We run a group of hotels and want robots to take room-service orders from the lobby to the guest's door, lifts included.
We need a hotel delivery robot with four doors and a touchscreen. Our own technicians will run and repair it.

1. Volume is 2,000 a year. It is a mid-priced machine: price matters, but so do the repairs we pay for.
2. Four compartments lock separately and open by themselves for the right guest. Each takes a box 160 mm wide, 220 mm high and 340 mm deep.
3. Payload is 20 kg, 5 kg to a compartment.
4. It is at most 550 mm wide, 650 mm long and 1,200 mm high, and weighs at most 60 kg empty.
5. With its doors shut it passes a 700 mm opening and turns round in a lift car 1,100 mm wide.
6. It travels at 1 m/s, climbs 7 degree ramps loaded and crosses sills 10 mm high.
7. It works nine hours on a charge and recharges unattended.
8. It slows near people and stops on contact without pushing on. It has an emergency stop. A moving door presses with at most 10 N at its free edge.
9. Without power it stays put on a 7 degree ramp, yet staff can push it away.
10. A push of 100 N at the top, from any side, doesn't tip it. A hand leaning on a door with 100 N does no damage.
11. Half a litre spilt in a compartment is caught and stays away from the electrics. All outer surfaces are wiped daily.
12. A standing guest can read and reach the screen.
13. Battery, wheel motors and door drives can be changed on site with hand tools.

**Design reasoning**

**Four boxes inside a corridor-sized body**

The box size and the outer limits settle the layout. Four compartments in a row need 4 × 160 = 640 mm, wider than the 550 mm allowed. Four in a stack need 4 × 220 = 880 mm above a base of about 370 mm, which passes 1,200 mm before there is a screen. Two by two fits both ways. Each tier is one moulded liner with a removable divider. A compartment measures about 178 mm wide at its mouth, 249 mm high and 385 mm deep.

I size the drive at the mass limit: 60 kg plus 20 kg of payload. On 7 degrees, 80 × 9.81 × sin 7° = 96 N pulls it downhill. Rolling resistance, taken as 2 percent, adds 16 N.

**Two driven wheels that must keep their grip**

Two wheels driven separately turn the robot about the point midway between them. Its farthest corner is 366 mm from there, so it turns in a 732 mm circle.

Each 165 mm wheel needs 112 × 0.0825 / 2 = 4.6 N m. A geared motor could give this, but adds a reducer that wears. I choose 24 V hub motors that give 8 N m directly. They are rated at 200 rpm and held to 116 rpm, which is 1 m/s. If one wheel carried half of 80 kg, its hollow axle would see 392 N × 57 mm = 22 N m at the clamp, or about 90 MPa. Its two 6002 bearings are rated in kilonewtons.

Rigidly mounted wheels would hang free when a castor climbs a sill. A sprung wheel has a fixed load, which is too small when the robot is full or too large when it is empty. So each drive wheel shares a rocker with a tail castor. The pivot lies 102 mm behind the axle, and the trailing castor touches the floor 95 mm behind the pivot. The wheel takes 95/197, or 48 percent, of the pivot's load, and that grows with the payload. In reverse the castor swings forward and the share falls to 31 percent. Rubber buffers end the travel and a damper bears on each rocker.

**Keeping the nose down and the head up**

The pivots lie well behind the centre of mass, so that a normal start shouldn't lift the front castors. I estimate that they lift at about 4 m/s² empty. Rated torque gives 194 N, or 3.9 m/s² at 50 kg, so the margin is too thin for an estimate. The wheel driver is set to hold starts to the rated torque and keep the motors' 15 N m peak out of them; before release that limit must drop to about 6 N m, which still climbs the ramp.

Sideways, the front castors stand 148 mm from the middle. The robot tips at about 50 × 9.81 × 0.148 / 1.067 = 68 N at the head. Using the full 550 mm of width would raise that only to about 80 N. I therefore keep most of the steel low. Tub and deck are 3 mm S235; the three cabin plates are 3 mm 5052 on 20 mm 6063 posts. Bolted posts let the cabin come apart for repair, which a welded cage wouldn't.

**Doors that open themselves and press lightly**

A roller shutter needs tracks that collect spills, so the doors swing. Each door boxes a PC-ABS skin and an ABS inner panel round two die-cast A380 arms on an 8 mm stainless shaft. The worm gear motors stay in the body, the lower pair below the cabin and the upper pair above it, so no wire crosses a hinge.

The seal takes about 0.1 N m against the motor's 1 N m. A coupling slips at 1.2 N m, which is 1.2 / 0.2075 = 5.8 N at the free edge. The doors turn 100 degrees in about two seconds, onto a steel rod that also aligns the plates. A solenoid latch locks each door.

A hand leaning with 100 N near the free edge puts 19.3 N m on the hinge. The arms are 231 mm apart, so each passes 84 N to the shaft about 11 mm from its bush. That is 0.9 N m, under 30 MPa. Leaning outward on an open door is worse: its stop takes 100 × 207.5 / 17.5 = 1,190 N, and shaft and arms see about 130 to 160 MPa, close to yield.

**Stopping without power and on contact**

A spring-applied brake of 6 N m sits in each wheel; holding the ramp takes 96 × 0.0825 / 2 = 4.0 N m. A pull knob in the tail lifts both brakes by cable. The stop button drops the brakes through its own contacts.

A lidar in the slot under the belt and a sonar in the belt slow the robot near things. A soft safety edge runs round the front. At 0.15 m/s it uses 4 mm to switch, 3 mm in 20 ms and 6 mm to brake at 2 m/s²: 13 of its 20 mm. From 0.3 m/s the same sum is about 32 mm, so the edge alone is not enough.

**Shells and sheet at 2,000 a year**

The outer shells are 3 mm PC-ABS, injection moulded and painted; the low skirts are plain black ABS. Thermoforming has cheaper tools, but bosses, screw wells and window seats would have to be glued on. Most walls have 0.6 to 1 degree of draft, and most edges along which two mould halves shut have 3 degrees. Slides close the edges where such a lean would show.

Sheet parts are laser-cut and bent, which needs no dies of their own. The tub and the plate behind the safety edge are too large to tumble, so their outlines are brushed on both faces before bending, drawn as a 0.3 mm chamfer. The eight hinge arms per robot, 16,000 a year, justify die casting. Axle clamps are milled; pivot pins, middle bushes and stop rods are turned.

**Power and leads**

A 24 V, 20 Ah pack holds 480 Wh. At an estimated average of 52 W it lasts 9.2 hours. Two contacts in the tail charge it at the dock. One trunk and one network cable climb behind the liners and part at plugs below the head. Motor leads loop from the axles to clips in the tub, so the rockers can move. Motors, castors, dampers, battery, wheel driver, computer, sensors, latches and display are bought.

**Built upward, opened from the tail**

Castors, rockers and wheels go on the tub first, then the electronics, deck, base cover and belt. The cabin follows tier by tier, then head, sides, back, battery and tail cover.

For service, four screws and a few plugs free the tail cover, and four more screws the battery strap. Behind the cover lie two more screws; with these out and the front sonar unplugged, belt and base cover slide forward to bare the lower door drives, wheels and boards. For the upper drives, rear shell, side panels and head come off. A liner slides out between its open doors, to reach the screws that hold its door drives.

**Check against the brief**

1. Cost: not costed; parts, tools and repairs must be priced.
2. Compartments: met, about 178 × 249 × 385 mm at the mouth, and the box clears the taper behind. Each has its own latch and motor; how it knows the right guest is to be worked out. With the drip tray in, a box more than about 140 mm wide stands on the tray's sides or rim instead of its floor.
3. Payload: to be tested. I estimate that the middle plate sags up to 2.1 mm against 3 mm of room over the lower doors; twice the load, placed at the front, could touch them.
4. Size: met, 495 × 578 × 1,067 mm over edge and fenders. Mass: estimated at 50 kg, to be weighed.
5. Opening and lift: met, with 102 mm to spare each side and a 732 mm turning circle.
6. Speed: met, 116 of 200 rpm. Ramp: torque suffices; grip is to be tested, above all in reverse. Sills: missed from a crawl, where I expect only 5 mm; 10 mm needs a run of about 0.3 m/s. From a crawl it would take castors, or the omni wheels under 10, about twice as large, for which the base has no room, so I ask the buyer: will a run-up do, with nobody near?
7. Nine hours: not shown; 9.2 from a new pack leaves nothing for ageing, so it must be larger. That and docking are to be tested, with the ballast under 10 on board; the dock isn't in the model yet.
8. Door force: met for a steady push, 5.8 N, with the first knock to be tested. The hinge-side gap narrows as a door opens, so the motor opens it at a third of its torque. Emergency stop: met, behind the screen. Contact stop: to be tested in front, where it depends on the sensors having slowed the robot; missed at the rear and higher up, where no edge senses contact. The wheel driver is set to stop when something higher up holds the robot back, at a threshold that is to be tested on sills. The safety edge must still run on round the tail and clear the dock, and a safety-rated lidar, for which deck and belt must make room, must hold the speed to 0.15 m/s unless the way ahead is clear, and always in reverse, where it is blind, both at a higher price.
9. Parking: brake torque met, 6 against 4.0 N m; grip to be tested. Pushing by hand: met on the level, against about 16 N, through the knob. On the ramp a locked knob leaves 96 − 16 = 80 N pulling downhill, so the release must brake again when let go.
10. Tipping: missed, about 68 N sideways when empty, less with the castors turned inward; a backward push lifts the front castors from an estimated 61 N. To stand 100 N at 1.067 m, even at 60 kg, every tipping line must lie 100 × 1.067 / (60 × 9.81) = 0.181 m from the centre of mass. Swivel castors reach 148 + 27 = 175 mm at the full width, less 25 mm when they turn inward, so omni wheels must replace them, and pivots and low ballast be worked out anew, at a cost in grip and running time; that it all fits has yet to be shown. The model that follows has none of the changes that 6 to 11 still call for, and can't be released without those under 7 to 11. Leaning on a door: the shaft holds a downward hand; for an outward one, shaft and arms must be thicker. Arms and plastic are to be tested.
11. Spill: met on a level floor, missed on a ramp. A tray 12 mm deep would hold 0.58 litre when it lies level, but the liner's floor rises 0.6 degrees for draft, which would leave about 0.47 litre. The tray is therefore 15 mm deep and holds about 0.47 + 0.17 = 0.64 litre as it lies. On a 7 degree ramp it holds only about 0.1 litre; a kerb and drains in the belt then guard the main board, but not the latches and the front sonar under the lower compartments' mouths. These are bought drip-proof and their plugs are packed with silicone grease, which is to be tested with water. For ramps the trays need an absorbent mat as well. Wiping: not shown; paint, ABS and acrylic are to be tried with the hotels' cleaners.
12. Screen: centred 1,032 mm up and tilted 24 degrees; to be tried with guests.
13. Repairs: met with hand tools for battery and door drives. Wheel motors are to be tried, because their clamp screws lie under the deck. A latch that fails shut can only be released with the belt or head off.

design.py (build123d, millimetres) builds the pieces and their assembly, and ends with product, the parts list, where each made piece names the folder of its shop programs. Its other words: bodies: what moves as one, the first standing still; joins: how the copies of a body hold; joints: a tree, each at 0 in the pose drawn; stops: copies that meet at the end of a range; couples: gears, screws, belts and cables; followers: pushed along until they touch; rolls: how it runs on the floor; springs: their two ends; cables: drawn only; order: each copy with the way it comes from, and how far; show: about six seconds of the product at work; along: threaded on before the wire is fixed; carries: the load of its use; yearly: how many are made in a year; spec: the ratings, loads, sizes and flows of such a product; drives: what moves each axis; tools: tool points with their payload; harnesses: wires and cables with their ends, holds and runs, cut to length. Part 1 of 4:

FILE: design.py
"""Four-door hotel delivery robot: braked differential drive on rockers, two cabin tiers, powered and latched doors, touchscreen pod."""
import math
from functools import cache

from build123d import *


# ---- Skin. The large shells share one origin: on the floor, midway between the drive wheels.
HALF, FRONT, CORNER = 230, -260, 50  # half the cabinet's width, its door face, its upright corners
WALL, SEAM = 3, 3
DRAFT, DEEP_DRAFT, CAST_DRAFT = 1, 0.6, 1.5
SHUT_OFF = 3  # lean of an edge along which cavity and core shut on each other
INSIDE_R = WALL / 2  # where two walls meet
GATE_ROOM, GATE_RELIEF = 10, 0.7  # width and depth that the next piece leaves free for a sprue's vestige
NECK_GATE_Y, POD_GATE, SKIRT_GATE = -105, (0, -45), 20  # on the base cover's neck, under the pod, and inside the base's plan on the skirts' flanges
LOW_SEAM, MID_SEAM, TOP_SEAM = 360, 631, 902
DOOR_H = MID_SEAM - LOW_SEAM - SEAM
DOOR_TAIL, SIDE_END, TAIL_SEAM = -196, -45, 100  # upright seams along the side
BASE = (229.5, -295, 245, 82, 90)  # plan at the shoulder: half width, front, rear, front radius, rear radius
LOBE_Z, HEM_Z, SHOULDER_Z, CROWN_Z, NECK_Z = 62, 78, 245, 272, 299
CROWN_INSET, SHOULDER_R, LOBE_FRONT = 74, 14, -95
NECK = [(36, -134, 6), (226, 68, 40), (226, 160, 30)]  # wedge behind the lidar
BELT = (HALF + 2, FRONT - 2, 200, CORNER + 2, 20)
SONAR_X, SONAR_Z, SONAR_D = 16.5, 314, 17
DRAIN, DRAIN_D = (150, -240), 8  # in the belt's floor, over the base's sloping shoulder
EYE_Z, EYE_D = 197, 44  # red window in the base
LEDGE_Z = 482
BACK_HALF, BACK_Y, BACK_R = 224, 210, 170  # orange rear shell
BACK_LAP, BACK_PLAY = 23, 0.6  # how far its front corners reach below the ledge, and its gap there
WINDOW_Y, WINDOW_W, WINDOW_T = -114, 72, 1.5
WINDOWS = {"upper": (795, 140), "lower": (575, 170)}  # middle and height of the dark side inserts
SKIRT_Z, SKIRT_DRAFT, SKIRT_FLANGE, SKIRT_INSET = 30, 2, 30, {"front": 3.5, "rear": 5.5}
SKIRT_GATES = {"front": (0, BASE[1] + SKIRT_GATE), "rear": (0, BASE[2] - SKIRT_GATE)}
# The safety edge switches after 4 mm and gives 20. Lidar and sonar slow the robot to 0.15 m/s near things; loaded, it then needs 4 + 3 (20 ms) + 6 (braking) = 13.
EDGE_H, EDGE_OUT, EDGE_SIDE = LOBE_Z - 2 - SKIRT_Z, 26, 18  # the base cover's lobes pass over it
EDGE_LEAD_Z = SKIRT_Z + EDGE_H / 2
FENDER_OUT, FENDER_LEG = 12, 20  # rubber strip round each rear corner
CAP_Z, CAP_EDGE_Z, CAP_BEVEL_Z, DECK_TOP_Z, HUMP_Z = TOP_SEAM + SEAM / 2, 950, 956, 974, 1022
CAP = (HALF + 2, FRONT - 2, 120, 232, 42)  # plan: half width, front, end of the straight side, rear, front radius
CAP_CROWN = (145, -150, 140, 180, 20)
CAP_BEVEL = 22
HUMP_FOOT, HUMP_TOP = (128, -215, 170, 20, 55), (88, -190, 142, 20, 35)
NOSE_POCKET_Z = 942
SLOT_W, SLOT_H, SLOT_Z = 78, 12, 933  # camera window
RECESS_Y, RECESS = 66, (120, 92, 3)  # in the hump: width, length, depth
PLUG_HOLE, PLUG_KERB = (62, 52), (2, 2.5)  # under the display; thickness and height of the kerb round it
STOP_Y, STOP_Z, STOP_HOLE = 198, 972, 22.3  # IEC 60947-5-1 panel hole
POD_AT, POD_TILT = (0, -155, 1032), 24  # middle of the glass
POD_HALF, POD_NOSE, POD_TOP, POD_SPLIT, POD_T, POD_R = 147, -134, 90, 30, 42, (22, 7)
GLASS, PICTURE, LCD = (278, 164, 1.5), (236, 133), (252, 148, 8)
VESA, VESA_V = 75, 10  # VESA 75 pattern on the display's back
SPEAKER, SPEAKER_UV, SPEAKER_PITCH, SPEAKER_COLLAR = (40, 18, 1.5), (111, 52), 33, 8  # in the pod's overhang, cone down; frame, depth, flange

# ---- Doors and cabin
PIVOT_X, PIVOT_Y, DOOR_SWING = 209, -212, 100
SHAFT_D, SHAFT_FLAT, SHAFT_L, SHAFT_PLAY = 8, 3, 276, 0.05
ARM_Z, ARM_T, ARM_H, ARM_SEAT, HUB_D, HUB_H = 115.5, 5, 18, 9, 15, 20
SAG_ROOM = 3  # between the doors' inner panels and the middle plate, which bows under its load
PANEL_Y, PANEL_T, PANEL_X, PANEL_Z = -241, 2.5, (3, 191), (-124, DOOR_H / 2 - SAG_ROOM)  # the door's inner panel; it is longer toward the middle plate
SEAL_H, SEAL_LIP, SEAL_FOOT = 3.5, 0.9, (3, 5.2, 1)  # the shut door bends the lip by 0.5; foot: from and to outside the opening, thickness
ROD_D, ROD_REACH, ROD_SPIGOT, ROD_PRESS, ROD_LEAD, ROD_BREAK = 8, 17.5, (6, 4), 0.04, 0.5, 0.3  # the open doors' stop, inboard of the pivot
HEEL_T, LUG, HUB_SCREW = 6, (10, 9), (4, 6)
ARM_SCREWS, EDGE_SCREW, DOOR_HOLE, DOOR_PLAY = (124, 168), 22, 3.9, 1
LATCH_X, LATCH_Y, LATCH_STROKE, LATCH_H = 75, -248.5, 8, 34
TONGUE, RELEASE_Z, FEELER, FEELER_TRAVEL = (8, 6), -18, (9, -2.3), (-1.5, 2.5)
LINER_Y, LINER_W, LINER_H, LINER_D, LINER_R, LINER_T = -238, 374, 255, 388, 24, 3
LINER_LIP, GROOVE_W, LINER_STUB = 2.5, 12, 5.5
TRAY, TRAY_T, TRAY_FLARE, TRAY_AT = (148, 360, 15), 1.5, 30, (88.5, 190)  # drip tray, 0.64 litre on the liner's sloping floor
LAMP_Z, LAMP_SLOT = 80, (120, 8)
FAN_Z, FAN, FAN_PITCH, FAN_COLLAR = -45, (40, 10), 32, 7
PLATE_T, SHEET_T, EDGE_BREAK = 3, 2, 0.3
FLOOR_Z = 369  # top of the floor plate; the top plate is its image about the middle seam, raised by the doors' end play
TOP_Z, MID_Z = 2 * MID_SEAM - FLOOR_Z + DOOR_PLAY, MID_SEAM + PLATE_T / 2
PLATE_HALF, PLATE_REAR, FLANGE_H, FLANGE_HOLE = 214, 163, 28, 17
SIDE_FLANGE, REAR_FLANGE = (-142, -8), 125
SIDE_SCREW_Y, SIDE_PIN_Y, SHELL_SCREW_X, LINER_SCREW_X, TRUNK_X = -26, -128, 75, 105, 30
POST, POST_CORE, POST_THREAD, POST_TAP, SHORT_POST = 20, 4.2, 5, 16, 100
CABIN_POSTS = [(199, -160), (199, 30)]
RISERS = [(58, -80), (CABIN_POSTS[0][0], 80)]
BASE_POSTS = [(110, -153), (190, 105)]
BEARER_H, BEARER_WALL, BEARER_R, BEARER_END = 30, 2, 3, 13  # box tube under the floor plate, as wide as the posts
CLEAT, CLEAT_L, CLEAT_HOLE, SLOT_LIP = 20, 18, 12, 1.8
CAP_RISE, CAP_FOOT, CAP_BRACKET_W, CAP_TONGUE, CAP_SCREW_DROP = 40, 12, 28, 16, 14
CAP_BOSSES = [(x + POST / 2 - CAP_FOOT, y) for x, y in CABIN_POSTS]
NECK_STUD, NECK_SCREW, NECK_POST_L = (22, -99), (130, 80), 60  # belt and base cover slide under two studs; their two screws are reached from behind
NECK_POSTS, STUD_HEAD, STUD_PLAY, KERB_Y = [NECK_STUD, NECK_SCREW], (9, 4), 0.3, -96
RAIL_DROP, RAIL_WEB_Y, RAIL_SCREWS = 29, -189, [(60, -176), (165, -176)]
MOTOR_HOLES = [(x, y) for x in (-25, 8) for y in (-9, 9)]
LATCH_HOLES = [(-15, 2), (15, 2)]
CAMERA_Y, CAMERA_HOLE_X = -245, 22.5
BOARD_T, BOARD_POST = 1.6, 10
DOOR_BOARD, DOOR_BOARD_HOLES, DOOR_BOARD_Y = (110, 70), (100, 60), -28
MAIN_BOARD, MAIN_BOARD_HOLES, MAIN_BOARD_Y = (112, 156), (88, 110), -30

# ---- Chassis
TUB_Z, SHELF_Z, TUB_FRONT, TUB_REAR, TUB_HALF, TUB_WIDE, TUB_STEP = 30, 130, -134, 88, 148, 166, 28
DECK_Z = SHELF_Z + PLATE_T + SHORT_POST
DECK, HAND_HOLE, HAND_HOLE_Y = (210, -259, 117), (130, 104, 10), 12
TRIM_T, TRIM_LAP = 1.5, 6  # edge trim round the hand hole
RIB_X, RIB_Y, RIB_H = 76, (-165, 111), 25
WHEEL_D, WHEEL_W, TRACK = 165, 50, 390
AXLE_D, AXLE_FLATS, AXLE_BORE, AXLE_END = 15, 12, 7.5, 88
# Each swing arm is a rocker with a drive wheel ahead of its pivot and a castor behind it, so the wheel's grip grows with the payload.
# The pivot lies so far behind the centre of mass that neither the rated drive nor the brakes lift the front castors.
ARM_X, ARM_W, ARM_PIVOT_Y, ARM_PIVOT_Z, ARM_EYE = 118, 58, 102, 64, 11
ARM_SWING, BUFFER_REACH, TAIL_BUFFER_X = (-7, 6), (-108, 99.5), 131  # wheel up and castor up, and the buffer that ends each, from the pivot
DAMPER_Y, DAMPER_D, DAMPER_L, DAMPER_TRAVEL = 30, 14, 122, (-11, 9)  # it lets the wheel drop freely, and damps its rise
DAMPER_ROD, DAMPER_CAP, DAMPER_PISTON = 4, 12, (10, 55, 61)  # piston: diameter, and from and to above the tip
ARM_WINDOW, AXLE_PAD_T = (45, 118), 12
ARM_WEB = WHEEL_D / 2 + AXLE_FLATS / 2 + AXLE_PAD_T - ARM_PIVOT_Z  # underside of the web, above the pivot
FORK_W = ARM_W + 2 + 1 + 2 * PLATE_T  # over the bracket: the arm, two bush flanges and end play
FORK_WEB, FORK_HOLES, FORK_EYE = (-7, 43), (34, 30), 12  # the bracket hangs under the rear shelf; its web, from the pivot
PIN_D, PIN_PLAY, PIN_HEAD, PIN_GROOVE = 12, 0.05, (16, 3), (10, 1.25)  # groove for DIN 6799 10
PIN_LEAD, SHAFT_LEAD, BUSH_LEAD = 0.8, 0.6, 0.5  # lead-in chamfers
PIN_GRIP = FORK_W + 0.8
PIN_L = PIN_GRIP + 4
CLAMP, CLAMP_HOLES, CLAMP_GAP = (40, 48, 22), (26, 34), 0.2
CLAMP_SLOT, CLAMP_R = AXLE_D + 0.4, 4
CLAMP_Z = WHEEL_D / 2 + AXLE_FLATS / 2 - CLAMP_GAP
BUFFER_D, BUFFER_H, BUFFER_STUD = 15, 15, 6
MID_BUSH = (16, 8.5, 12.08, 11.5 - DOOR_PLAY)  # collar diameter and height, shank diameter and length
MID_BUSH_BORE = 8.1  # the press fit closes it to 8.01 or more, which leaves the shaft its play
CASTOR_AT, CASTOR_D, CASTOR_TRAIL, CASTOR_HOLES = (BASE[0] - BASE[3], BASE[1] + BASE[3]), 100, 25, (61.5, 51.5)  # in the middle of the base's corner
TAIL_CASTOR_Y, TAIL_CASTOR_D, TAIL_CASTOR_H, CASTOR_STEM = 172, 75, ARM_PIVOT_Z + ARM_WEB, (10, 15)
BATTERY, BATTERY_Y, PAD_T, PAD_SQUEEZE = (184, 112, 107), 181, 3, 1
STRAP_H, STRAP_PITCH = BATTERY[2] + PAD_T - PAD_SQUEEZE + SHEET_T, (212, 32)
BRIDGE_HALF, BRIDGE_SCREWS, BRIDGE_WINDOW = 55, [(40, -150), (40, 103)], (52, 84)
DRIVER_Y, DRIVER_HOLES, UNIT_FOOT = 33, (144, 40), 3.5
COMPUTER_Y, COMPUTER_HOLES = -212, (124, 70)
LIDAR_Y, LIDAR_HOLES = -168, 52
SKIRT_SCREWS = {"front": [(70, -275), (209, -165)], "rear": [(148, 223), (209, 130)]}
TAIL_SCREW_X, TAIL_SCREW_Z = 110, 150
CONTACT_X, CONTACT_Z, RECEIVER_EYE = 40, 272, (20, 8)
CONTACT_HEAD, CONTACT_D, CONTACT_L, CONTACT_LEAD = (22, 3), 5, 16, 0.6
SWITCH_AT = (-110, 300)
KNOB_AT, KNOB_D, KNOB_THREAD, KNOB_BARREL, KNOB_STROKE = (127, 185), 24, 12, 65, 15  # hand release of both brakes
KNOB_LUG = 22  # on the tub's rear flange
LEVER_R, LEVER_Z, LEVER_T, LEVER_W, LEVER_SWING, EAR_X = 72, -43.6, 3, 10, 12, -40  # each brake's release lever, and the ear that holds its cable
BACKING_HALF, BACKING_Y, BACKING_NECK, BACKING_SCREWS = 105, (-128, -102), 60, [(35, -115), (130, -115)]
MOTOR_CLIP, EDGE_HOLE = (52, -80), (72, -152)
CLIP_REACH, CLIP_T, TAB_T = 12, 1.2, 0.8
DECK_TIES, DECK_TIE_Y = {"battery": 0, "trunk": 30, "doors": 58, "tail": 94, "network": -30, "dock": -58, "switch": -94}, 82
NETWORK_TIE = (-34, -112)
DOOR_TIE, CABIN_TIE, TOP_TIE = (42, -136), (57, 110), (TRUNK_X, 85)
ANTENNA_Y, ANTENNA_Z = -40, 925

# ---- Holes
M3_CLEAR, M4_CLEAR, M5_CLEAR, M6_CLEAR, M8_CLEAR, M10_CLEAR = 3.4, 4.5, 5.5, 6.6, 8.4, 10.5  # ISO 273
ACCESS_D = 11  # lets a screw and its driver through
CLINCH = {4: (5.4, 7.9, 2), 5: (6.4, 8.7, 2), 6: (8.7, 11, 4)}  # self-clinching nuts: hole, body diameter and height
CLINCH_HOLE, STANDOFF_HOLE, GROMMET_HOLE = CLINCH[4][0], 4.2, 12
SUNK_HEAD = 2.24 * 3  # ISO 10642 M3
DOOR_BUSH_D, MID_BUSH_D, ARM_BUSH_D = 10, 12, 14  # reamed H7
BUSH_PRESS = 0.05  # oversize of the arms' bushes, whose bores have their size once they are pressed in

UP = (Align.CENTER, Align.CENTER, Align.MIN)
DOWN = (Align.CENTER, Align.CENTER, Align.MAX)
CUT = Mode.SUBTRACT
POD = Location(POD_AT, (POD_TILT, 0, 0))


# ---- Shared sketches and features
def lean(length, angle=DRAFT):
    return length * math.tan(math.radians(angle))


def both(points):
    """Each point on the right, then its image on the left."""
    return [(side * p[0], *p[1:]) for p in points for side in (1, -1)]


def grid(pitch, x=0, y=0):
    return [(x + i * pitch[0] / 2, y + j * pitch[1] / 2) for i in (1, -1) for j in (1, -1)]


def facing(at, way):
    """A plane whose normal points that way; its x lies along the robot's x, or along y if the normal does."""
    return Plane(at, (0, way[0], 0) if way[0] else (1, 0, 0), way)


def across(y):
    """The upright plane at y that looks forward: x to the right, z up."""
    return Plane.XZ.offset(-y)


def rounded(corners):
    """A polygon through (x, y, radius)."""
    with BuildSketch() as outline:
        with BuildLine():
            Polyline([c[:2] for c in corners], close=True)
        make_face()
        for x, y, radius in corners:
            if radius:
                fillet(outline.vertices().sort_by_distance((x, y, 0))[0], radius)
    return outline.sketch


def symmetric(right):
    return rounded([*right, *[(-x, y, r) for x, y, r in reversed(right)]])


def plan(outline, inset=0):
    half, front, rear, r_front, r_rear = outline
    return symmetric([(half - inset, front + inset, r_front - inset), (half - inset, rear - inset, r_rear - inset)])


def stack(*rows, ruled=True):
    """A solid lofted through (height, plan)."""
    with BuildPart() as solid:
        for z, outline in rows:
            with BuildSketch(Plane.XY.offset(z)):
                add(outline)
        loft(ruled=ruled)
    return solid.part


def strip(points, t, radius=None):
    """The section of a strip bent along a centre line; the inner radius is one thickness unless given."""
    line, sides = [Vector(p) for p in points], []
    ways = [(b - a).normalized() for a, b in zip(line, line[1:])]
    for side in (1, -1):
        corners = []
        for p, a, b in zip(line, [ways[0], *ways], [*ways, ways[-1]]):
            q = p + Vector(-a.Y - b.Y, a.X + b.X) * (side * t / 2 / (1 + a.dot(b)))
            turn = side * a.cross(b).Z
            corners.append((q.X, q.Y, 0 if abs(turn) < 1e-6 else (radius or t) + t * (turn < 0)))
        sides += corners[::side]
    return rounded(sides)


def block(xs, ys, zs, mode=Mode.ADD):
    with Locations((sum(xs) / 2, sum(ys) / 2, sum(zs) / 2)):
        Box(abs(xs[1] - xs[0]), abs(ys[1] - ys[0]), abs(zs[1] - zs[0]), mode=mode)


def pegs(plane, points, d, length, taper=0, mode=Mode.ADD):
    """Round bosses or pockets that start on a plane; a negative taper widens them."""
    with Locations(*[plane.location * Pos(*p) for p in points]):
        if taper:
            Cone(d / 2, d / 2 - lean(length, taper), length, align=UP, mode=mode)
        else:
            Cylinder(d / 2, length, align=UP, mode=mode)


def holes(points, d):
    with Locations(*points):
        Circle(d / 2, mode=CUT)


def tie_bridges(points):
    """Two slots that leave a bar for a cable tie."""
    with Locations(*[(x + side * 5, y) for x, y in points for side in (1, -1)]):
        RectangleRounded(4, 8, 1.5, mode=CUT)


def socket(at, out, size):
    """The mouth of a connector in a bought unit."""
    with Locations(facing(at, out)):
        Box(*size, align=DOWN, mode=CUT)


def remains(edges):
    """Picks what later features have left of these edges."""
    return lambda edge: any(old.distance_to(edge @ 0.5) < 1e-3 for old in edges)


def brushed(blank):
    """A bent plate, too large to tumble, whose outline is brushed on both faces in the flat; drawn as a chamfer"""
    with BuildPart() as plate:
        add(blank)
        rim = plate.faces().filter_by(lambda f: any(abs(e.length - PLATE_T) < 0.01 for e in f.edges()) and f.area < PLATE_T * f.outer_wire().length / 2)
        cut = set(rim.edges())
        chamfer([e for f in plate.faces() if f not in rim for e in f.outer_wire().edges() if e in cut], EDGE_BREAK)
    return plate.part


def turned(profile):
    """A solid of revolution about z through (radius, z)."""
    with BuildPart() as solid:
        with BuildSketch(Plane.XZ):
            add(rounded([(r, z, 0) for r, z in profile]))
        revolve(axis=Axis.Z)
    return solid.part


# ---- Base cover, belt and skirts
@cache
def base_body(inset):
    """The base with its crowned shoulder and the neck behind the lidar."""
    low, ridge, valley = LOBE_Z - 10, INSIDE_R + WALL - inset, INSIDE_R + inset
    with BuildPart() as body:
        add(stack((low, plan(BASE, inset - lean(SHOULDER_Z - low, DEEP_DRAFT))), (SHOULDER_Z - 0.8 * inset, plan(BASE, inset)),
                  (CROWN_Z - inset, plan(BASE, CROWN_INSET))))
        fillet(body.edges().filter_by(lambda e: abs(e.center().Z - SHOULDER_Z + 0.8 * inset) < 0.01), SHOULDER_R - inset)
        fillet(body.edges().group_by(Axis.Z)[-1], ridge)
        with BuildSketch(Plane.XY.offset(SHOULDER_Z - 20)):
            add(symmetric(NECK))
            if inset:
                offset(amount=-inset)
        extrude(amount=NECK_Z - inset - SHOULDER_Z + 20, taper=DRAFT)
        fillet(body.edges(Select.NEW), valley)
        fillet(body.edges().group_by(Axis.Z)[-1], ridge)
    return body.part


def base_hem():
    """All that lies below the cover's lower edge, which dips over each wheel, or behind its rear edge."""
    with BuildPart() as below:
        with BuildSketch(Plane.YZ):
            add(rounded([(-400, HEM_Z, 0), (LOBE_FRONT, HEM_Z, 10), (LOBE_FRONT + 15, LOBE_Z, 15), (TAIL_SEAM - 15, LOBE_Z, 15),
                         (TAIL_SEAM - lean(NECK_Z - HEM_Z, DEEP_DRAFT), HEM_Z, 0), (TAIL_SEAM, NECK_Z, 0), (400, NECK_Z, 0), (400, 0, 0), (-400, 0, 0)]))
        extrude(amount=400, both=True)
    return below.part


def rear_end(angle):
    """The plane, looking forward, at which belt or base cover ends; its top leans forward by the angle."""
    return Plane((0, TAIL_SEAM, NECK_Z), z_dir=(0, -1, -lean(1, angle)))


def riser_slot(half, y):
    """Open to the rear, so that belt and base cover draw off forward from under the cabin"""
    room = POST / 2 + 1.5
    return symmetric([(half + room, y - room, 3), (half + room, TAIL_SEAM + 10, 0)])


def neck_openings():
    with BuildSketch() as openings:
        add(riser_slot(*RISERS[0]))
        with Locations(*both([(RISERS[1][0], 0)])):
            add(riser_slot(0, RISERS[1][1]))
        with Locations(*both([NECK_SCREW])):
            Circle(M4_CLEAR / 2)
        with Locations(*both([NECK_STUD])):
            add(symmetric([(M5_CLEAR / 2, -3, 2.5), (M5_CLEAR / 2, 3, 0), (M5_CLEAR, 9, 0)]))
    return openings.sketch


def lidar_passage():
    """The lidar's hole runs on through the neck's nose"""
    low = CROWN_Z - 10
    with BuildPart() as passage:
        with BuildSketch(Plane.XY.offset(low)):
            with Locations((0, LIDAR_Y + 30)):
                SlotCenterToCenter(60, 63, rotation=90)
        extrude(amount=NECK_Z - WALL - low, taper=SHUT_OFF)
    return passage.part


EYE = Location((0, BASE[1] - lean(SHOULDER_Z - EYE_Z, DEEP_DRAFT), EYE_Z), (90 - DEEP_DRAFT, 0, 0))


def make_base_cover():
    with BuildPart() as cover:
        add(base_body(0))
        add(base_body(WALL), mode=CUT)
        add(base_hem(), mode=CUT)
        with BuildSketch(Plane.XY.offset(NECK_Z)):
            add(neck_openings())
        extrude(amount=-WALL, mode=CUT)
        add(lidar_passage(), mode=CUT)
        with Locations(EYE):
            Cylinder(EYE_D / 2 + 0.3, 2 * WINDOW_T, mode=CUT)
            Cylinder(EYE_D / 2 - 4, 4 * WALL, mode=CUT)
    return cover.part


def make_base_window():
    with BuildPart() as window:
        Cylinder(EYE_D / 2, WINDOW_T, align=DOWN)
    return window.part


@cache
def belt_body(inset):
    top = LOW_SEAM - SEAM / 2
    with BuildPart() as body:
        add(stack((NECK_Z + inset, plan(BELT, inset + lean(top - NECK_Z - inset))), (top, plan(BELT, inset))))
        fillet(body.edges().group_by(Axis.Z)[0], 4.5 - inset)
    return body.part


def make_belt():
    with BuildPart() as belt:
        add(belt_body(0))
        add(belt_body(WALL), mode=CUT)
        with BuildSketch(Plane.XY.offset(NECK_Z + WALL)):  # a kerb keeps drips off the main board
            half = RISERS[0][0]
            add(riser_slot(half + 3, KERB_Y - 2))
            add(riser_slot(half + 1, KERB_Y), mode=CUT)
        extrude(amount=4, taper=DRAFT)
        with BuildSketch(Plane.XY.offset(NECK_Z + WALL)):  # play under the studs' heads
            with Locations(*both([NECK_STUD])):
                add(symmetric([(7, -5.5, 3), (7, 9, 0)]))
        extrude(amount=-STUD_PLAY, mode=CUT)
        split(bisect_by=rear_end(SHUT_OFF))
        with BuildSketch(Plane.XY.offset(NECK_Z)):
            add(neck_openings())
            with Locations(*both([DRAIN])):
                Circle(DRAIN_D / 2)
        extrude(amount=WALL, mode=CUT)
        pegs(across(FRONT + 6), both([(SONAR_X, SONAR_Z)]), SONAR_D, 10, mode=CUT)
        with BuildSketch(Plane.XY.offset(NECK_Z)):  # over the base cover's gate, and open to the rear
            add(symmetric([(GATE_ROOM / 2, NECK_GATE_Y - GATE_ROOM / 2, 4), (GATE_ROOM / 2, RISERS[0][1], 0)]))
        extrude(amount=GATE_RELIEF, mode=CUT)
    return belt.part


def skirt_body(which, inset):
    top = SKIRT_INSET[which] + inset
    with BuildPart() as body:
        add(stack((SKIRT_Z, plan(BASE, top - lean(SHELF_Z - SKIRT_Z, SKIRT_DRAFT))), (SHELF_Z - inset, plan(BASE, top - lean(inset, SKIRT_DRAFT)))))
        fillet(body.edges().group_by(Axis.Z)[-1], 4.5 - inset)
    return body.part


def skirt_end(which):
    """The plane at which a skirt stops short of the wheels."""
    y, way = (LOBE_FRONT, -1) if which == "front" else (TAIL_SEAM, 1)
    return Plane((0, y + way * SEAM, HEM_Z), z_dir=(0, way, lean(1, SHUT_OFF)))


def lead_notch(length):
    """Lets the safety edge's lead in"""
    with BuildPart() as notch:
        with BuildSketch(across(BASE[1] + 15)):
            add(symmetric([(7, SKIRT_Z - 1, 0), (6, EDGE_LEAD_Z + 7, 4)]))
        extrude(amount=length)
    return notch.part


def skirt(which):
    with BuildPart() as shell:
        add(skirt_body(which, 0))
        add(skirt_body(which, WALL), mode=CUT)
        with BuildSketch(Plane.XY.offset(SHELF_Z)):
            add(plan(BASE, SKIRT_FLANGE))
            with Locations(*both(SKIRT_SCREWS[which])):
                Circle(M4_CLEAR / 2)
        extrude(amount=-WALL, mode=CUT)
        add(lead_notch(20), mode=CUT)
        split(bisect_by=skirt_end(which))
    return shell.part


def make_front_skirt():
    return skirt("front")


def make_rear_skirt():
    return skirt("rear")


# ---- Sides and back
def back_plan(inset, front):
    half = BACK_HALF - inset
    return symmetric([(half + lean(SIDE_END - front, DEEP_DRAFT), front, 0), (half - lean(BACK_Y - inset - SIDE_END, DEEP_DRAFT), BACK_Y - inset, BACK_R - inset)])


@cache
def back_body(inset):
    with BuildPart() as body:
        with BuildSketch(Plane.XY.offset(LEDGE_Z - 30)):
            add(back_plan(inset, SIDE_END - 10))
        extrude(amount=TOP_SEAM - LEDGE_Z + 40)
    return body.part


def back_bounds():
    """The rear shell seen from the side: its upper edge has draft, and its lower edge leans inside the tail cover."""
    front, rear, top, low = SIDE_END + SEAM / 2, BACK_Y + 10, TOP_SEAM, LEDGE_Z - BACK_LAP
    with BuildPart() as bounds:
        with BuildSketch(Plane.YZ):
            Polygon((front, low), (rear, low + lean(rear - front, SHUT_OFF)), (rear, top - lean(rear - front, DEEP_DRAFT)), (front, top), align=None)
        extrude(amount=HALF + 10, both=True)
    return bounds.part


BACK_WELLS = both([(SHELL_SCREW_X, MID_Z + FLANGE_HOLE), (SHELL_SCREW_X, TOP_Z - FLANGE_HOLE)])
TAIL_WELLS = both([(SHELL_SCREW_X, FLOOR_Z + FLANGE_HOLE)])
WELL_D, WELL_T = 15, 2.5  # sunk screw seats in the back


def wells(points, inset):
    with BuildPart() as cones:
        pegs(facing((0, PLATE_REAR + inset, 0), (0, 1, 0)), [(x, -z) for x, z in points], WELL_D - 2 * inset, 90, -DRAFT)
    return cones.part


def room_behind(body, points, inset=0):
    """The hollow of a rear cover, less its screw wells."""
    with BuildPart() as room:
        add(body)
        add(wells(points, inset), mode=CUT)
    return room.part


def make_rear_shell():
    with BuildPart() as shell:
        add(back_body(0))
        add(room_behind(back_body(WALL), BACK_WELLS), mode=CUT)
        add(back_bounds(), mode=Mode.INTERSECT)
        add(wells(BACK_WELLS, WELL_T), mode=CUT)
        pegs(across(PLATE_REAR + WALL), BACK_WELLS, M4_CLEAR, 2 * WALL, mode=CUT)
    return shell.part


@cache
def tail_body(inset):
    front, rear, half = SIDE_END - 10, BASE[2] - inset, HALF + 1.5 - inset
    fall = lean(rear - front, DEEP_DRAFT)
    with BuildPart() as body:
        with BuildSketch(Plane.XY.offset(SKIRT_Z)):
            add(symmetric([(half, front, 0), (half - fall, rear, BASE[4] - inset)]))
        extrude(amount=LEDGE_Z)
        split(bisect_by=Plane((0, front, LEDGE_Z - inset), z_dir=(0, -lean(1, DEEP_DRAFT), -1)))
        fillet(body.faces().sort_by(Axis.Z)[-1].edges().sort_by(Axis.Y)[1:], 4.5 - inset)
    return body.part


def tail_hem():
    """All that lies ahead of the tail cover's stepped front edge, or below it."""
    arm, front, low = SIDE_END + SEAM, TAIL_SEAM + 2, LOW_SEAM + 0.5
    with BuildPart() as ahead:
        with BuildSketch(Plane.YZ):
            Polygon((-100, 0), (BASE[2], 0), (BASE[2], HEM_Z), (front, HEM_Z + lean(BASE[2] - front, DEEP_DRAFT)), (front, NECK_Z),
                    (front - lean(low - NECK_Z, SHUT_OFF), low), (arm, low + lean(front - arm, DEEP_DRAFT)), (arm, 600), (-100, 600), align=None)
        extrude(amount=400, both=True)
    return ahead.part


def make_tail_cover():
    with BuildPart() as cover:
        add(tail_body(0))
        add(room_behind(tail_body(WALL), TAIL_WELLS), mode=CUT)
        add(tail_hem(), mode=CUT)
        add(back_body(-BACK_PLAY), mode=CUT)  # the rear shell passes down through the ledge
        add(wells(TAIL_WELLS, WELL_T), mode=CUT)
        pegs(across(PLATE_REAR + WALL), TAIL_WELLS, M4_CLEAR, 2 * WALL, mode=CUT)
        with BuildSketch(across(BASE[2])):  # screws, charging contacts, switch, sonar, dock receiver and vents
            with Locations(*both([(TAIL_SCREW_X, TAIL_SCREW_Z)])):
                Circle(M4_CLEAR / 2)
            with Locations(*both([(CONTACT_X, CONTACT_Z)])):
                Circle(M5_CLEAR / 2)
            with Locations(SWITCH_AT):
                Circle(20 / 2)
            with Locations(*both([(SONAR_X, SONAR_Z)])):
                Circle(SONAR_D / 2)
            with Locations((0, CONTACT_Z)):
                SlotOverall(*RECEIVER_EYE)
            with Locations((0, 215), (0, 430)):
                with GridLocations(9, 0, 13, 1):
                    SlotOverall(36, 3.5, rotation=90)
        extrude(amount=WALL, mode=CUT)
        pegs(across(BASE[2]), [KNOB_AT], KNOB_D + 2, 2 * WALL, mode=CUT)  # the cover draws off over the brake release
    return cover.part


SIDE_SCREW_Z = [FLOOR_Z + FLANGE_HOLE, MID_Z + FLANGE_HOLE, TOP_Z - FLANGE_HOLE]
SIDE_TAB_END = SIDE_SCREW_Y + 12


def side_section():
    """The right side panel in plan: a bevel for the door's tail, the face, and a step in to the tab under the rear shell."""
    front, inner, tab = DOOR_TAIL + SEAM, HALF - WALL, PLATE_HALF + WALL
    return rounded([(HALF, front, 0), (HALF, SIDE_END - 0.5, 3), (tab, SIDE_END, 1), (tab, SIDE_TAB_END, 0), (PLATE_HALF, SIDE_TAB_END, 0),
                    (PLATE_HALF, SIDE_END - WALL, 3), (inner, SIDE_END - WALL - 0.5, 1), (inner, front + 3, 0), (HALF - 1.2, front, 0)])


def make_right_side_panel():
    with BuildPart() as panel:
        with BuildSketch(Plane.XY.offset(LOW_SEAM)):
            add(side_section())
        extrude(amount=TOP_SEAM - LOW_SEAM)
        with BuildSketch(Plane.YZ.offset(PLATE_HALF - 1)):  # draft on the upper and lower edges
            with Locations((WINDOW_Y, MID_SEAM)):
                Rectangle(300, TOP_SEAM - LOW_SEAM - SEAM + 0.6)
        extrude(amount=20, taper=DRAFT, mode=Mode.INTERSECT)
        for z, height in WINDOWS.values():
            with BuildSketch(Plane.YZ.offset(HALF - WALL)):  # keeps the wall even behind the recess
                with Locations((WINDOW_Y, z)):
                    RectangleRounded(WINDOW_W + 8, height + 8, 12)
            extrude(amount=-WINDOW_T, taper=45)
            with BuildSketch(Plane.YZ.offset(HALF)):
                with Locations((WINDOW_Y, z)):
                    RectangleRounded(WINDOW_W + 0.6, height + 0.6, 8.3)
            extrude(amount=-WINDOW_T, mode=CUT)
        inward = facing((HALF - WALL, 0, 0), (-1, 0, 0))
        pins = [(-SIDE_PIN_Y, z) for z in SIDE_SCREW_Z[::2]]  # hollow pins that plug into grommets
        pegs(inward, pins, 8.9, 21, DRAFT)
        for z, flange in zip(SIDE_SCREW_Z, (2, 0, 2)):  # ribs pass a push on to the grommets and the middle plate
            with BuildSketch(inward):
                with Locations((-SIDE_PIN_Y, z)):
                    Rectangle(30, 2)
            extrude(amount=HALF - WALL - PLATE_HALF - flange, taper=DRAFT)
        pegs(inward, pins, M4_CLEAR, 21, -DRAFT, CUT)
        pegs(Plane.YZ.offset(PLATE_HALF), [(SIDE_SCREW_Y, z) for z in SIDE_SCREW_Z], M4_CLEAR, WALL, mode=CUT)
    return panel.part


def make_left_side_panel():
    with BuildPart() as panel:
        add(make_right_side_panel())
        mirror(about=Plane.YZ, mode=Mode.REPLACE)
    return panel.part


def side_insert(which):
    with BuildPart() as insert:
        with BuildSketch():
            RectangleRounded(WINDOW_W, WINDOWS[which][1], 8)
        extrude(amount=-WINDOW_T)
    return insert.part


def make_upper_side_insert():
    return side_insert("upper")


def make_lower_side_insert():
    return side_insert("lower")


# ---- Cap and screen pod
def cap_plan(outline, inset=0):
    """Straight front and sides, and one wide arc across the back."""
    half, front, side_end, rear, radius = outline
    half, front, side_end, rear = half - inset, front + inset, side_end - inset / 3, rear - inset
    with BuildSketch() as sketch:
        with BuildLine():
            Polyline((-half, side_end), (-half, front), (half, front), (half, side_end))
            ThreePointArc((half, side_end), (0, rear), (-half, side_end))
        make_face()
        fillet(sketch.vertices(), radius - inset)
    return sketch.sketch


@cache
def cap_body(inset):
    """Band, bevel, crowned deck and hump, with the sloping seat of the pod."""
    with BuildPart() as hump:
        add(stack((CAP_EDGE_Z - 5, plan(HUMP_FOOT, inset)), (HUMP_Z - inset, plan(HUMP_TOP, 0.7 * inset))))
        fillet(hump.edges().group_by(Axis.Z)[-1], 16 - inset)
        with BuildSketch(Plane.XY.offset(HUMP_Z - inset)):
            with Locations((0, RECESS_Y)):
                RectangleRounded(RECESS[0] + inset, RECESS[1] + inset, 16)
        extrude(amount=-RECESS[2], taper=30, mode=CUT)
        fillet(hump.edges(Select.LAST).group_by(Axis.Z)[-1 if inset else 0], INSIDE_R)
    with BuildPart() as seat:
        with BuildSketch(across(0)):
            add(symmetric([(POD_HALF + 2 + inset, NOSE_POCKET_Z - inset, 3 + inset), (POD_HALF + 9 + inset, HUMP_Z + 50, 0)]))
        extrude(amount=300)
        split(bisect_by=Plane(POD).offset(-POD_T - inset))
        fillet(seat.faces().filter_by(Plane(POD))[0].edges().sort_by(Axis.Z)[:-1], INSIDE_R + inset)
    with BuildPart() as pad:  # for the stop button
        pegs(Plane.XY.offset(STOP_Z - 25 - inset), [(0, STOP_Y)], 50 - 2 * inset, 25, 10)
        if inset:
            fillet(pad.edges().sort_by(Axis.Z)[-1], INSIDE_R)
    with BuildPart() as body:
        add(stack((CAP_Z, cap_plan(CAP, inset)), (CAP_EDGE_Z - 0.8 * inset, cap_plan(CAP, inset + lean(CAP_EDGE_Z - CAP_Z))),
                  (CAP_BEVEL_Z - inset, cap_plan(CAP, CAP_BEVEL)), (DECK_TOP_Z - inset, cap_plan(CAP_CROWN))))
        fillet(body.edges().filter_by(lambda e: abs(e.center().Z - CAP_EDGE_Z + 0.8 * inset) < 0.01), INSIDE_R if inset else 3)
        add(hump.part)
        foot = body.edges(Select.NEW)
        add(seat.part, mode=CUT)
        rim = body.edges(Select.NEW)
        fillet(body.edges().filter_by(remains(foot)), INSIDE_R + inset)
        if inset:
            fillet(body.edges().filter_by(remains(rim)), INSIDE_R)
        add(pad.part)
    return body.part


CAMERA_SLOT = Location((0, CAP[1] + lean(SLOT_Z - CAP_Z), SLOT_Z), (90 - DRAFT, 0, 0))
CAP_BOSS_Z = TOP_Z + PLATE_T + CAP_RISE
SPEAKER_SEAT, SPEAKER_HOLES = WALL - POD_T + SPEAKER_COLLAR, grid((SPEAKER_PITCH, SPEAKER_PITCH), *SPEAKER_UV)
SOFFIT_RIBS = [(70, 220), (160, 180)]  # seats of the soffit
VESA_HOLES = grid((VESA, VESA), 0, VESA_V)


def on_pod(u, v, w):
    return tuple((POD * Pos(u, v, w)).position)


def plug_passage(outset):
    """For the display's plugs"""
    x, y, z = on_pod(0, VESA_V, -POD_T - WALL / 2)
    with BuildPart() as passage:
        with BuildSketch(Plane.XY.offset(z + 20)):
            with Locations((x, y)):
                RectangleRounded(PLUG_HOLE[0] + 2 * outset, PLUG_HOLE[1] + 2 * outset, 6 + outset)
        extrude(amount=-40, taper=-DRAFT if outset else DRAFT)
    return passage.part


def plug_kerb():
    """Leads what seeps under the pod past the passage"""
    with BuildPart() as kerb:
        add(plug_passage(PLUG_KERB[0]))
        split(bisect_by=Plane(POD).offset(-POD_T - WALL / 2))
        split(bisect_by=Plane(POD).offset(PLUG_KERB[1] - POD_T), keep=Keep.BOTTOM)
    return kerb.part


def make_cap():
    with BuildPart() as room:
        add(cap_body(WALL))
        pegs(Plane.XY.offset(CAP_BOSS_Z), both(CAP_BOSSES), 10, 35, -DRAFT, CUT)
        with BuildSketch(Plane.XY.offset(CAP_Z + WALL + 60)):
            with Locations(*both(SOFFIT_RIBS)):
                Rectangle(2.5, 32)
        extrude(amount=-60, taper=DEEP_DRAFT, mode=CUT)
    with BuildPart() as cap:
        add(cap_body(0))
        add(room.part, mode=CUT)
        pegs(Plane.XY.offset(CAP_BOSS_Z), both(CAP_BOSSES), 5, 8, mode=CUT)  # heat-set inserts
        pegs(Plane.XY.offset(CAP_BOSS_Z), both(CAP_BOSSES), 4.9, 20, DRAFT, CUT)
        pegs(Plane.XY.offset(STOP_Z - WALL), [(0, STOP_Y)], STOP_HOLE, WALL, mode=CUT)
        for u, v in VESA_HOLES:
            x, y, z = on_pod(u, v, -POD_T - WALL / 2)
            pegs(Plane.XY.offset(z - 5), [(x, y)], 5.8, 10, -DRAFT, CUT)
        pegs(Plane(POD).offset(-POD_T - GATE_RELIEF), [POD_GATE], GATE_ROOM, 2 * GATE_RELIEF, -45, CUT)  # under the pod tray's gate
        add(plug_kerb())
        add(plug_passage(0), mode=CUT)
        with BuildSketch(Plane(CAMERA_SLOT)):
            RectangleRounded(SLOT_W + 0.6, SLOT_H + 0.6, 4.3)
        extrude(amount=WINDOW_T, both=True, mode=CUT)
        with BuildSketch(Plane(CAMERA_SLOT)):
            RectangleRounded(SLOT_W - 8, SLOT_H - 4, 2)
        extrude(amount=-WALL - 1, mode=CUT)
    return cap.part


def make_camera_window():
    with BuildPart() as window:
        with BuildSketch():
            RectangleRounded(SLOT_W, SLOT_H, 4)
        extrude(amount=-WINDOW_T)
    return window.part


def make_cap_soffit():
    """Closes the cap where it overhangs the rear shell"""
    with BuildPart() as soffit:
        with BuildSketch():
            add(cap_plan(CAP, WALL + 0.1))
            add(back_plan(8, FRONT - 10), mode=CUT)
            split(bisect_by=facing((0, SIDE_END, 0), (0, 1, 0)))
        extrude(amount=WALL)
    return soffit.part


def pod_plan(inset):
    return plan((POD_HALF, POD_NOSE, POD_TOP, *POD_R), inset)


@cache
def bezel_body(inset):
    """The pod's upper half: a rolled nose, and sides that round over at the glass."""
    rows, depth = [], POD_SPLIT - inset
    for angle in range(0, 85, 14):
        a, part = math.radians(angle), angle / 84
        rise = depth * math.sin(a) / math.sin(math.radians(84))
        side = inset + lean(rise, 1.5) + (4.5 - inset) * part ** 4
        nose = inset + lean(rise, 1.5) + depth * (1 - math.cos(a))
        rows.append((rise - POD_SPLIT, plan((POD_HALF - side, POD_NOSE + nose, POD_TOP - side, POD_R[0] - inset - 10 * part ** 2, POD_R[1] - inset))))
    return stack(*rows, ruled=False)


def make_pod_bezel():
    with BuildPart() as bezel:
        add(bezel_body(0))
        add(bezel_body(WALL), mode=CUT)
        with BuildSketch():
            RectangleRounded(GLASS[0] + 2, GLASS[1] + 2, 4)
        extrude(amount=-GLASS[2], mode=CUT)
        with BuildSketch():
            RectangleRounded(LCD[0] + 2, LCD[1] + 2, 2)
        extrude(amount=-WALL, mode=CUT)
        with BuildSketch(Plane.XY.offset(-POD_SPLIT)):  # rebate for the tray's lip
            add(pod_plan(1.4))
        extrude(amount=2.3, mode=CUT)
    return bezel.part


@cache
def tray_body(inset):
    """The pod's underside: its edge rolls in on a quarter round."""
    depth = POD_T - POD_SPLIT
    rows = []
    for angle in (0, 18, 36, 54, 72):
        a = math.radians(angle)
        pull_in = inset + (depth - inset) * (1 - math.cos(a) + 0.06 * a)
        rows.append((-POD_SPLIT - (depth - inset) * math.sin(a) / math.sin(math.radians(72)), plan((POD_HALF, POD_NOSE, POD_TOP, POD_R[0], POD_R[1] + pull_in - inset), pull_in)))
    return stack(*rows, ruled=False)


def make_pod_tray():
    with BuildPart() as tray:
        add(tray_body(0))
        with BuildSketch(Plane.XY.offset(-POD_SPLIT)):
            add(pod_plan(1.6))
            add(pod_plan(WALL - 0.1), mode=CUT)
        extrude(amount=2)
        add(tray_body(WALL), mode=CUT)
        floor = Plane.XY.offset(WALL - POD_T)
        pegs(floor, [SPEAKER_UV], SPEAKER[0] + 2, SPEAKER_COLLAR, DRAFT)
        pegs(floor, SPEAKER_HOLES, 6.3, SPEAKER_COLLAR, DRAFT)
        pegs(floor, [SPEAKER_UV], SPEAKER[0] - 2.5, SPEAKER_COLLAR, -DRAFT, CUT)
        pegs(floor.offset(-0.8), SPEAKER_HOLES, 2.3, SPEAKER_COLLAR + 1, mode=CUT)
        with BuildSketch(Plane.XY.offset(-POD_T)):
            with Locations(SPEAKER_UV):  # sound slots
                with GridLocations(0, 5.5, 1, 5):
                    SlotOverall(28, 3)
            with Locations((0, VESA_V + 1)):
                RectangleRounded(PLUG_HOLE[0] + 8, PLUG_HOLE[1] + 14, 8)
            with Locations(*VESA_HOLES):
                Circle(M4_CLEAR / 2)
        extrude(amount=WALL, mode=CUT)
    return tray.part


# ---- Doors: origin on the pivot at half height, drawn for the right side; turned over they serve on the left of the other tier
DOOR_FACE, DOOR_SIDE, DOOR_EDGE, DOOR_BACK = FRONT - PIVOT_Y, HALF - PIVOT_X, SEAM / 2 - PIVOT_X, PANEL_Y - PIVOT_Y
ARM_BOSSES = [(x - PIVOT_X, z) for x in ARM_SCREWS for z in (ARM_Z, -ARM_Z)]
EDGE_BOSSES = [(EDGE_SCREW - PIVOT_X, z) for z in (ARM_Z - 10, 10 - ARM_Z)]


def door_line(inset):
    """The door's face in plan, from the free edge round the corner to the tail."""
    tail = DOOR_TAIL - PIVOT_Y
    return [(DOOR_EDGE, DOOR_FACE + inset, 0), (DOOR_SIDE - inset - lean(tail - DOOR_FACE - inset, DEEP_DRAFT), DOOR_FACE + inset, CORNER - inset), (DOOR_SIDE - inset, tail, 0)]


def make_door_skin():
    with BuildPart() as skin:
        with BuildSketch() as section:
            add(rounded(door_line(0) + door_line(WALL)[::-1]))
            fillet([section.vertices().sort_by_distance((x, y, 0))[0] for x, y, _ in door_line(0)[::2]], 1.2)
        extrude(amount=DOOR_H / 2 + 1, both=True)
        with BuildSketch(facing((DOOR_EDGE / 2, DOOR_FACE - 1, 0), (0, 1, 0))):  # draft on the upper and lower edges
            Rectangle(2 * HALF, DOOR_H)
        extrude(amount=70, taper=DEEP_DRAFT, mode=Mode.INTERSECT)
        for points, top in ((ARM_BOSSES, DOOR_BACK - PANEL_T - ARM_T), (EDGE_BOSSES, DOOR_BACK - PANEL_T)):
            pegs(across(top), points, 8, top - DOOR_FACE - WALL, -DRAFT)
            pegs(across(top), points, 2.9, top - DOOR_FACE - WALL + 0.8, DEEP_DRAFT, CUT)
    return skin.part


def make_door_panel():
    (x0, x1), middle, high = (x - PIVOT_X for x in PANEL_X), sum(PANEL_Z) / 2, PANEL_Z[1] - PANEL_Z[0]
    depth, rim_end = DOOR_BACK - DOOR_FACE - WALL - 0.2, ARM_SCREWS[0] - PIVOT_X - 12
    with BuildPart() as panel:
        with BuildSketch(across(DOOR_BACK)):
            with Locations(((x0 + x1) / 2, middle)):
                RectangleRounded(x1 - x0, high, 6)
        extrude(amount=PANEL_T)
        for inset, taper, mode in ((0.2, DRAFT, Mode.ADD), (2.2, -DRAFT, CUT)):  # rim that boxes the door
            with BuildSketch(across(DOOR_BACK - PANEL_T)):
                with Locations(((x0 + rim_end) / 2, middle)):
                    RectangleRounded(rim_end - x0 - 2 * inset, high - 2 * inset, 6 - inset)
            extrude(amount=depth - PANEL_T, taper=taper, mode=mode)
        with BuildSketch():  # keeper for the latch bolt
            with Locations((LATCH_X - PIVOT_X, LATCH_Y - PIVOT_Y)):
                add(symmetric([(6, -12, 0), (5, 3.5, 1)]))
        extrude(amount=-DOOR_H, mode=CUT)
        pegs(across(DOOR_BACK), ARM_BOSSES + EDGE_BOSSES, DOOR_HOLE, PANEL_T, mode=CUT)
    return panel.part


def make_mirrored_door_panel():
    with BuildPart() as panel:
        add(make_door_panel())
        mirror(about=Plane.XY, mode=Mode.REPLACE)
    return panel.part


def hub_bore():
    """Slides on the flatted door shaft."""
    with BuildSketch() as bore:
        Circle(SHAFT_D / 2 + SHAFT_PLAY)
        split(bisect_by=facing((SHAFT_FLAT + SHAFT_PLAY, 0, 0), (-1, 0, 0)))
    return bore.sketch


def hinge_arm_blank():
    pad_y = DOOR_BACK - PANEL_T - ARM_T / 2
    with BuildPart() as arm:
        with BuildSketch():
            add(strip([(0, 0), (-8, pad_y), (ARM_SCREWS[0] - PIVOT_X - 8, pad_y)], ARM_T, 10))
        extrude(amount=-ARM_H / 2, taper=CAST_DRAFT)
        with BuildSketch(Plane.XY.rotated((0, 0, -DOOR_SWING))):  # heel that meets the stop rod when the door is open
            tip, flank = -ROD_REACH - 3, ROD_D / 2
            add(rounded([(tip, flank, 1), (HEEL_T - 1, flank, 0), (HEEL_T - 1, flank + HEEL_T, 4), (tip, flank + HEEL_T, 3)]))
        extrude(amount=-ARM_H / 2, taper=CAST_DRAFT)
        with BuildSketch():  # lug for the set screw, which presses the shaft's flat onto the bore's
            RectangleRounded(*LUG, 1.5, align=(Align.MAX, Align.CENTER))
        extrude(amount=-LUG[1] / 2, taper=CAST_DRAFT)
        pegs(facing((0, 0, 0), (0, 0, -1)), [(0, 0)], HUB_D, HUB_H / 2, CAST_DRAFT)
        pegs(Plane.XY.offset(-HUB_H / 2), [(0, 0)], SHAFT_D + 1.2, 1.8, 45, CUT)  # lead-in for the shaft
        mirror(about=Plane.XY)
        seats = [(x - PIVOT_X, 0) for x in ARM_SCREWS]
        pegs(across(pad_y), seats, ARM_SEAT, ARM_T / 2)  # flat seats for the skin's bosses
        pegs(across(pad_y + ARM_T), seats, DOOR_HOLE, 2 * ARM_T, mode=CUT)
    return arm.part


def make_hinge_arm():
    with BuildPart() as arm:
        add(hinge_arm_blank())
        extrude(hub_bore(), amount=HUB_H, both=True, mode=CUT)
        pegs(facing((0, 0, 0), (-1, 0, 0)), [(0, 0)], HUB_SCREW[0], LUG[0] + 1, mode=CUT)
    return arm.part


# ---- Compartments: origin in the middle of the opening
LINER_BOSSES = both([(LINER_SCREW_X, FLANGE_HOLE - LINER_H / 2 - LINER_LIP)])
FAN_SEAT, FAN_SCREWS = LINER_D + FAN_COLLAR, grid((FAN_PITCH, FAN_PITCH), 0, FAN_Z)[::3]
INWARD = facing((0, 0, 0), (0, 1, 0))

@cache
def liner_body(inset):
    depth = LINER_D - inset
    with BuildPart() as body:
        with BuildSketch(INWARD):
            RectangleRounded(LINER_W - 2 * inset, LINER_H - 2 * inset, LINER_R - inset)
        extrude(amount=depth, taper=DEEP_DRAFT)
        fillet(body.faces().sort_by(Axis.Y)[-1].edges(), 18 - inset)
        with BuildSketch(INWARD):  # grooves for the divider
            Rectangle(GROOVE_W + 2 * (LINER_T - inset), LINER_H + 2 * (LINER_LIP - inset) - 0.2)
        extrude(amount=depth - 1, taper=DEEP_DRAFT)
    return body.part


def make_liner():
    reach = PLATE_REAR - PLATE_T - LINER_Y
    with BuildPart() as liner:
        add(liner_body(0))
        with BuildSketch(INWARD):
            RectangleRounded(LINER_W + 2 * LINER_LIP, LINER_H + 2 * LINER_LIP, LINER_R + LINER_LIP)
        extrude(amount=LINER_T)
        pegs(across(reach), LINER_BOSSES, 7.5, 20, -DRAFT)
        pegs(across(reach), [(0, 0)], LINER_STUB, 20, -DRAFT)  # stub of the sprue
        pegs(across(FAN_SEAT), [(0, FAN_Z)], FAN[0] + 1.5, FAN_COLLAR, -DRAFT)
        pegs(across(FAN_SEAT), FAN_SCREWS, 6, FAN_COLLAR, -DRAFT)
        pegs(across(FAN_SEAT), [(0, FAN_Z)], FAN[0] - 2, FAN_COLLAR, DRAFT, CUT)
        pegs(across(FAN_SEAT), FAN_SCREWS, 2.3, FAN_COLLAR, mode=CUT)
        with BuildSketch(across(LINER_D)):  # lamp and air slots
            with Locations((0, LAMP_Z)):
                SlotOverall(*LAMP_SLOT)
            with Locations(*both([(5, FAN_Z), (11, FAN_Z)])):
                SlotOverall(26, 3, rotation=90)
        extrude(amount=LINER_T, mode=CUT)
        add(liner_body(LINER_T), mode=CUT)
        pegs(across(reach), LINER_BOSSES, 2.8, 11.5, mode=CUT)
    return liner.part


def make_divider():
    depth, high = LINER_D - LINER_T - 1.5, LINER_H / 2 + LINER_LIP - LINER_T - 0.4
    fall = lean(depth, DEEP_DRAFT)
    with BuildPart() as divider:
        with BuildSketch(Plane.YZ) as outline:
            add(rounded([(0, -high, 5), (depth, fall - high, 5), (depth, high - fall, 5), (0, high, 5)]))
        extrude(amount=GROOVE_W / 2, both=True, taper=DRAFT)
        with BuildSketch():  # the rim narrows with the groove
            add(symmetric([(GROOVE_W / 2 - 0.3, 0, 0), (GROOVE_W / 2 - 0.3 - fall, depth, 0)]))
        extrude(amount=LINER_H, both=True, mode=Mode.INTERSECT)
        with BuildSketch(Plane.YZ.offset(PANEL_T / 2)):
            add(outline.sketch_local)
            offset(amount=-2.2)
        hollow = extrude(amount=GROOVE_W / 2, taper=-DRAFT, mode=CUT)
        mirror(hollow, about=Plane.YZ, mode=CUT)
    return divider.part


def tray_form(inset):
    """A drip tray's outside or, one wall in, its inside."""
    narrower = inset * math.tan(math.radians(45 - TRAY_FLARE / 2))
    with BuildPart() as form:
        with BuildSketch(Plane.XY.offset(inset)):
            RectangleRounded(TRAY[0] - 2 * narrower, TRAY[1] - 2 * narrower, 8 - narrower)
        extrude(amount=TRAY[2] - inset, taper=-TRAY_FLARE)
        fillet(form.edges().group_by(Axis.Z)[0], 4 - inset)
    return form.part


def make_drip_tray():
    """Catches what is spilt in a compartment, and lifts out for washing."""
    with BuildPart() as tray:
        add(tray_form(0))
        add(tray_form(TRAY_T), mode=CUT)
    return tray.part


def round_opening(section):
    """A section of (outside the opening, off the rim), swept round three sides of one compartment's mouth."""
    start, x, y = GROOVE_W / 2 + 1, LINER_W / 2 - LINER_T, LINER_H / 2 - LINER_T
    with BuildPart() as swept:
        with BuildLine() as path:
            FilletPolyline((start, y), (x, y), (x, -y), (start, -y), radius=LINER_R - LINER_T)
        with BuildSketch(facing((start, y, 0), (1, 0, 0))):
            add(rounded([(u, v, 0) for u, v in section]))
        sweep(path=path.wire())
    return swept.part


def make_door_seal():
    """A lip of 40 Shore A that takes 0.1 N m at the hinge. It keeps out dust; the fan draws its air in through the seam between the doors."""
    inner, outer, foot = SEAL_FOOT
    with BuildPart() as seal:
        add(round_opening([(inner, 0), (outer, 0), (outer, foot), (0, SEAL_H), (0, SEAL_H - SEAL_LIP), (inner, foot + 0.1)]))
    return seal.part


# ---- Cabin frame: a plate's origin lies on the face from which its flanges rise
CLINCH_SIDE = both([(PLATE_HALF - PLATE_T, SIDE_SCREW_Y, FLANGE_HOLE)])
CLINCH_REAR = both([(x, PLATE_REAR - PLATE_T, FLANGE_HOLE) for x in (SHELL_SCREW_X, TRUNK_X + CLIP_REACH)])
CLEAT_SCREWS = [(x, y + way * (POST / 2 + CLEAT_HOLE)) for (x, y), way in zip(CABIN_POSTS, (1, -1))]
RODS, ROD_L = both([(PIVOT_X - ROD_REACH, PIVOT_Y)]), TOP_Z - FLOOR_Z - 0.5
# Bearers: their ends, where posts stand on them, and where they stand on risers
SIDE_BEARER = (CABIN_POSTS[0][1] - BEARER_END, RISERS[1][1] + BEARER_END), [y for _, y in CABIN_POSTS], [RISERS[1][1]]
CROSS_BEARER = (POST / 2 - RISERS[1][0], RISERS[1][0] - POST / 2), [], [-RISERS[0][0], RISERS[0][0]]


def cabin_plate(cut_outs, ties=(), grommets=True):
    t, edge = PLATE_T, HALF - WALL - 2
    side, rear = PLATE_HALF - 2 * t, PLATE_REAR - 2 * t
    with BuildPart() as plate:
        with BuildSketch():
            add(symmetric([(edge, FRONT + WALL + 2, CORNER - WALL - 2), (edge, PIVOT_Y + 10, 0), (PLATE_HALF, PIVOT_Y + 22, 0),
                           (PLATE_HALF, SIDE_FLANGE[0] - 4, 0), (side - 2, SIDE_FLANGE[0] - 4, 1.5), (side - 2, SIDE_FLANGE[1] + 4, 1.5), (PLATE_HALF, SIDE_FLANGE[1] + 4, 0),
                           (PLATE_HALF, 72, 60), (REAR_FLANGE + 40, rear, 20)]))
            with BuildSketch(mode=Mode.PRIVATE) as sweep_room:  # the door's tail swings through here
                SlotArc(Edge.make_circle(23, Plane((PIVOT_X, PIVOT_Y, 0)), -10, DOOR_SWING + 37), 14)
            add(sweep_room.sketch, mode=CUT)
            mirror(sweep_room.sketch, about=Plane.YZ, mode=CUT)
            add(cut_outs, mode=CUT)
            if ties:
                tie_bridges(both(ties))
        extrude(amount=-t)
        for way in (1, -1):
            with BuildSketch(across(SIDE_FLANGE[1])):
                add(strip([(way * (side - 2), -t / 2), (way * (PLATE_HALF - t / 2), -t / 2), (way * (PLATE_HALF - t / 2), FLANGE_H)], t))
            extrude(amount=SIDE_FLANGE[1] - SIDE_FLANGE[0])
            flange = Plane.YZ.offset(way * (PLATE_HALF - t / 2) - t)
            pegs(flange, [(SIDE_SCREW_Y, FLANGE_HOLE)], CLINCH_HOLE, 2 * t, mode=CUT)
            if grommets:
                pegs(flange, [(SIDE_PIN_Y, FLANGE_HOLE)], GROMMET_HOLE, 2 * t, mode=CUT)
        with BuildSketch(Plane.YZ):
            add(strip([(rear - 2, -t / 2), (PLATE_REAR - t / 2, -t / 2), (PLATE_REAR - t / 2, FLANGE_H)], t))
        extrude(amount=REAR_FLANGE, both=True)
        pegs(across(PLATE_REAR), [(x, z) for x, _, z in CLINCH_REAR], CLINCH_HOLE, t, mode=CUT)
        pegs(across(PLATE_REAR), both([(LINER_SCREW_X, FLANGE_HOLE)]), DOOR_HOLE, t, mode=CUT)
    return plate.part


def end_plate(own, rod_hole, ties):
    """Floor and top plate carry the same door drives; the rail floats in its holes until its motors are in line."""
    latches = [(x + dx, LATCH_Y + dy) for x in (LATCH_X, -LATCH_X) for dx, dy in LATCH_HOLES]
    with BuildSketch() as cut_outs:
        add(own)
        for points, d in ((RODS, rod_hole), (both(CABIN_POSTS), M5_CLEAR), (both(RAIL_SCREWS), 5), (both([(PIVOT_X, PIVOT_Y)]), DOOR_BUSH_D),
                          (latches, M3_CLEAR), (grid(DOOR_BOARD_HOLES, 0, DOOR_BOARD_Y), STANDOFF_HOLE)):
            with Locations(*points):
                Circle(d / 2)
        with Locations(*both([(LATCH_X, LATCH_Y)])):
            RectangleRounded(TONGUE[0] + 1, TONGUE[1] + 1, 0.5)
    with BuildPart() as plate:
        add(cabin_plate(cut_outs.sketch, ties))
        with Locations(*latches):  # sunk, so that the liner slides out over them
            CounterSinkHole(M3_CLEAR / 2, SUNK_HEAD / 2, PLATE_T, 90)
    return plate.part


def make_floor_plate():
    with BuildSketch() as access:  # to the screws of risers and belt
        with Locations(*both([RISERS[0], NECK_SCREW])):
            Circle(ACCESS_D / 2 + 0.5)
        with Locations(*both([(RISERS[1][0] + POST, RISERS[1][1] + POST)])):
            RectangleRounded(2 * POST + ACCESS_D + 1, 2 * POST + ACCESS_D + 1, ACCESS_D / 2 + 0.5)
    return end_plate(access.sketch, ROD_SPIGOT[0], [DOOR_TIE, CABIN_TIE])
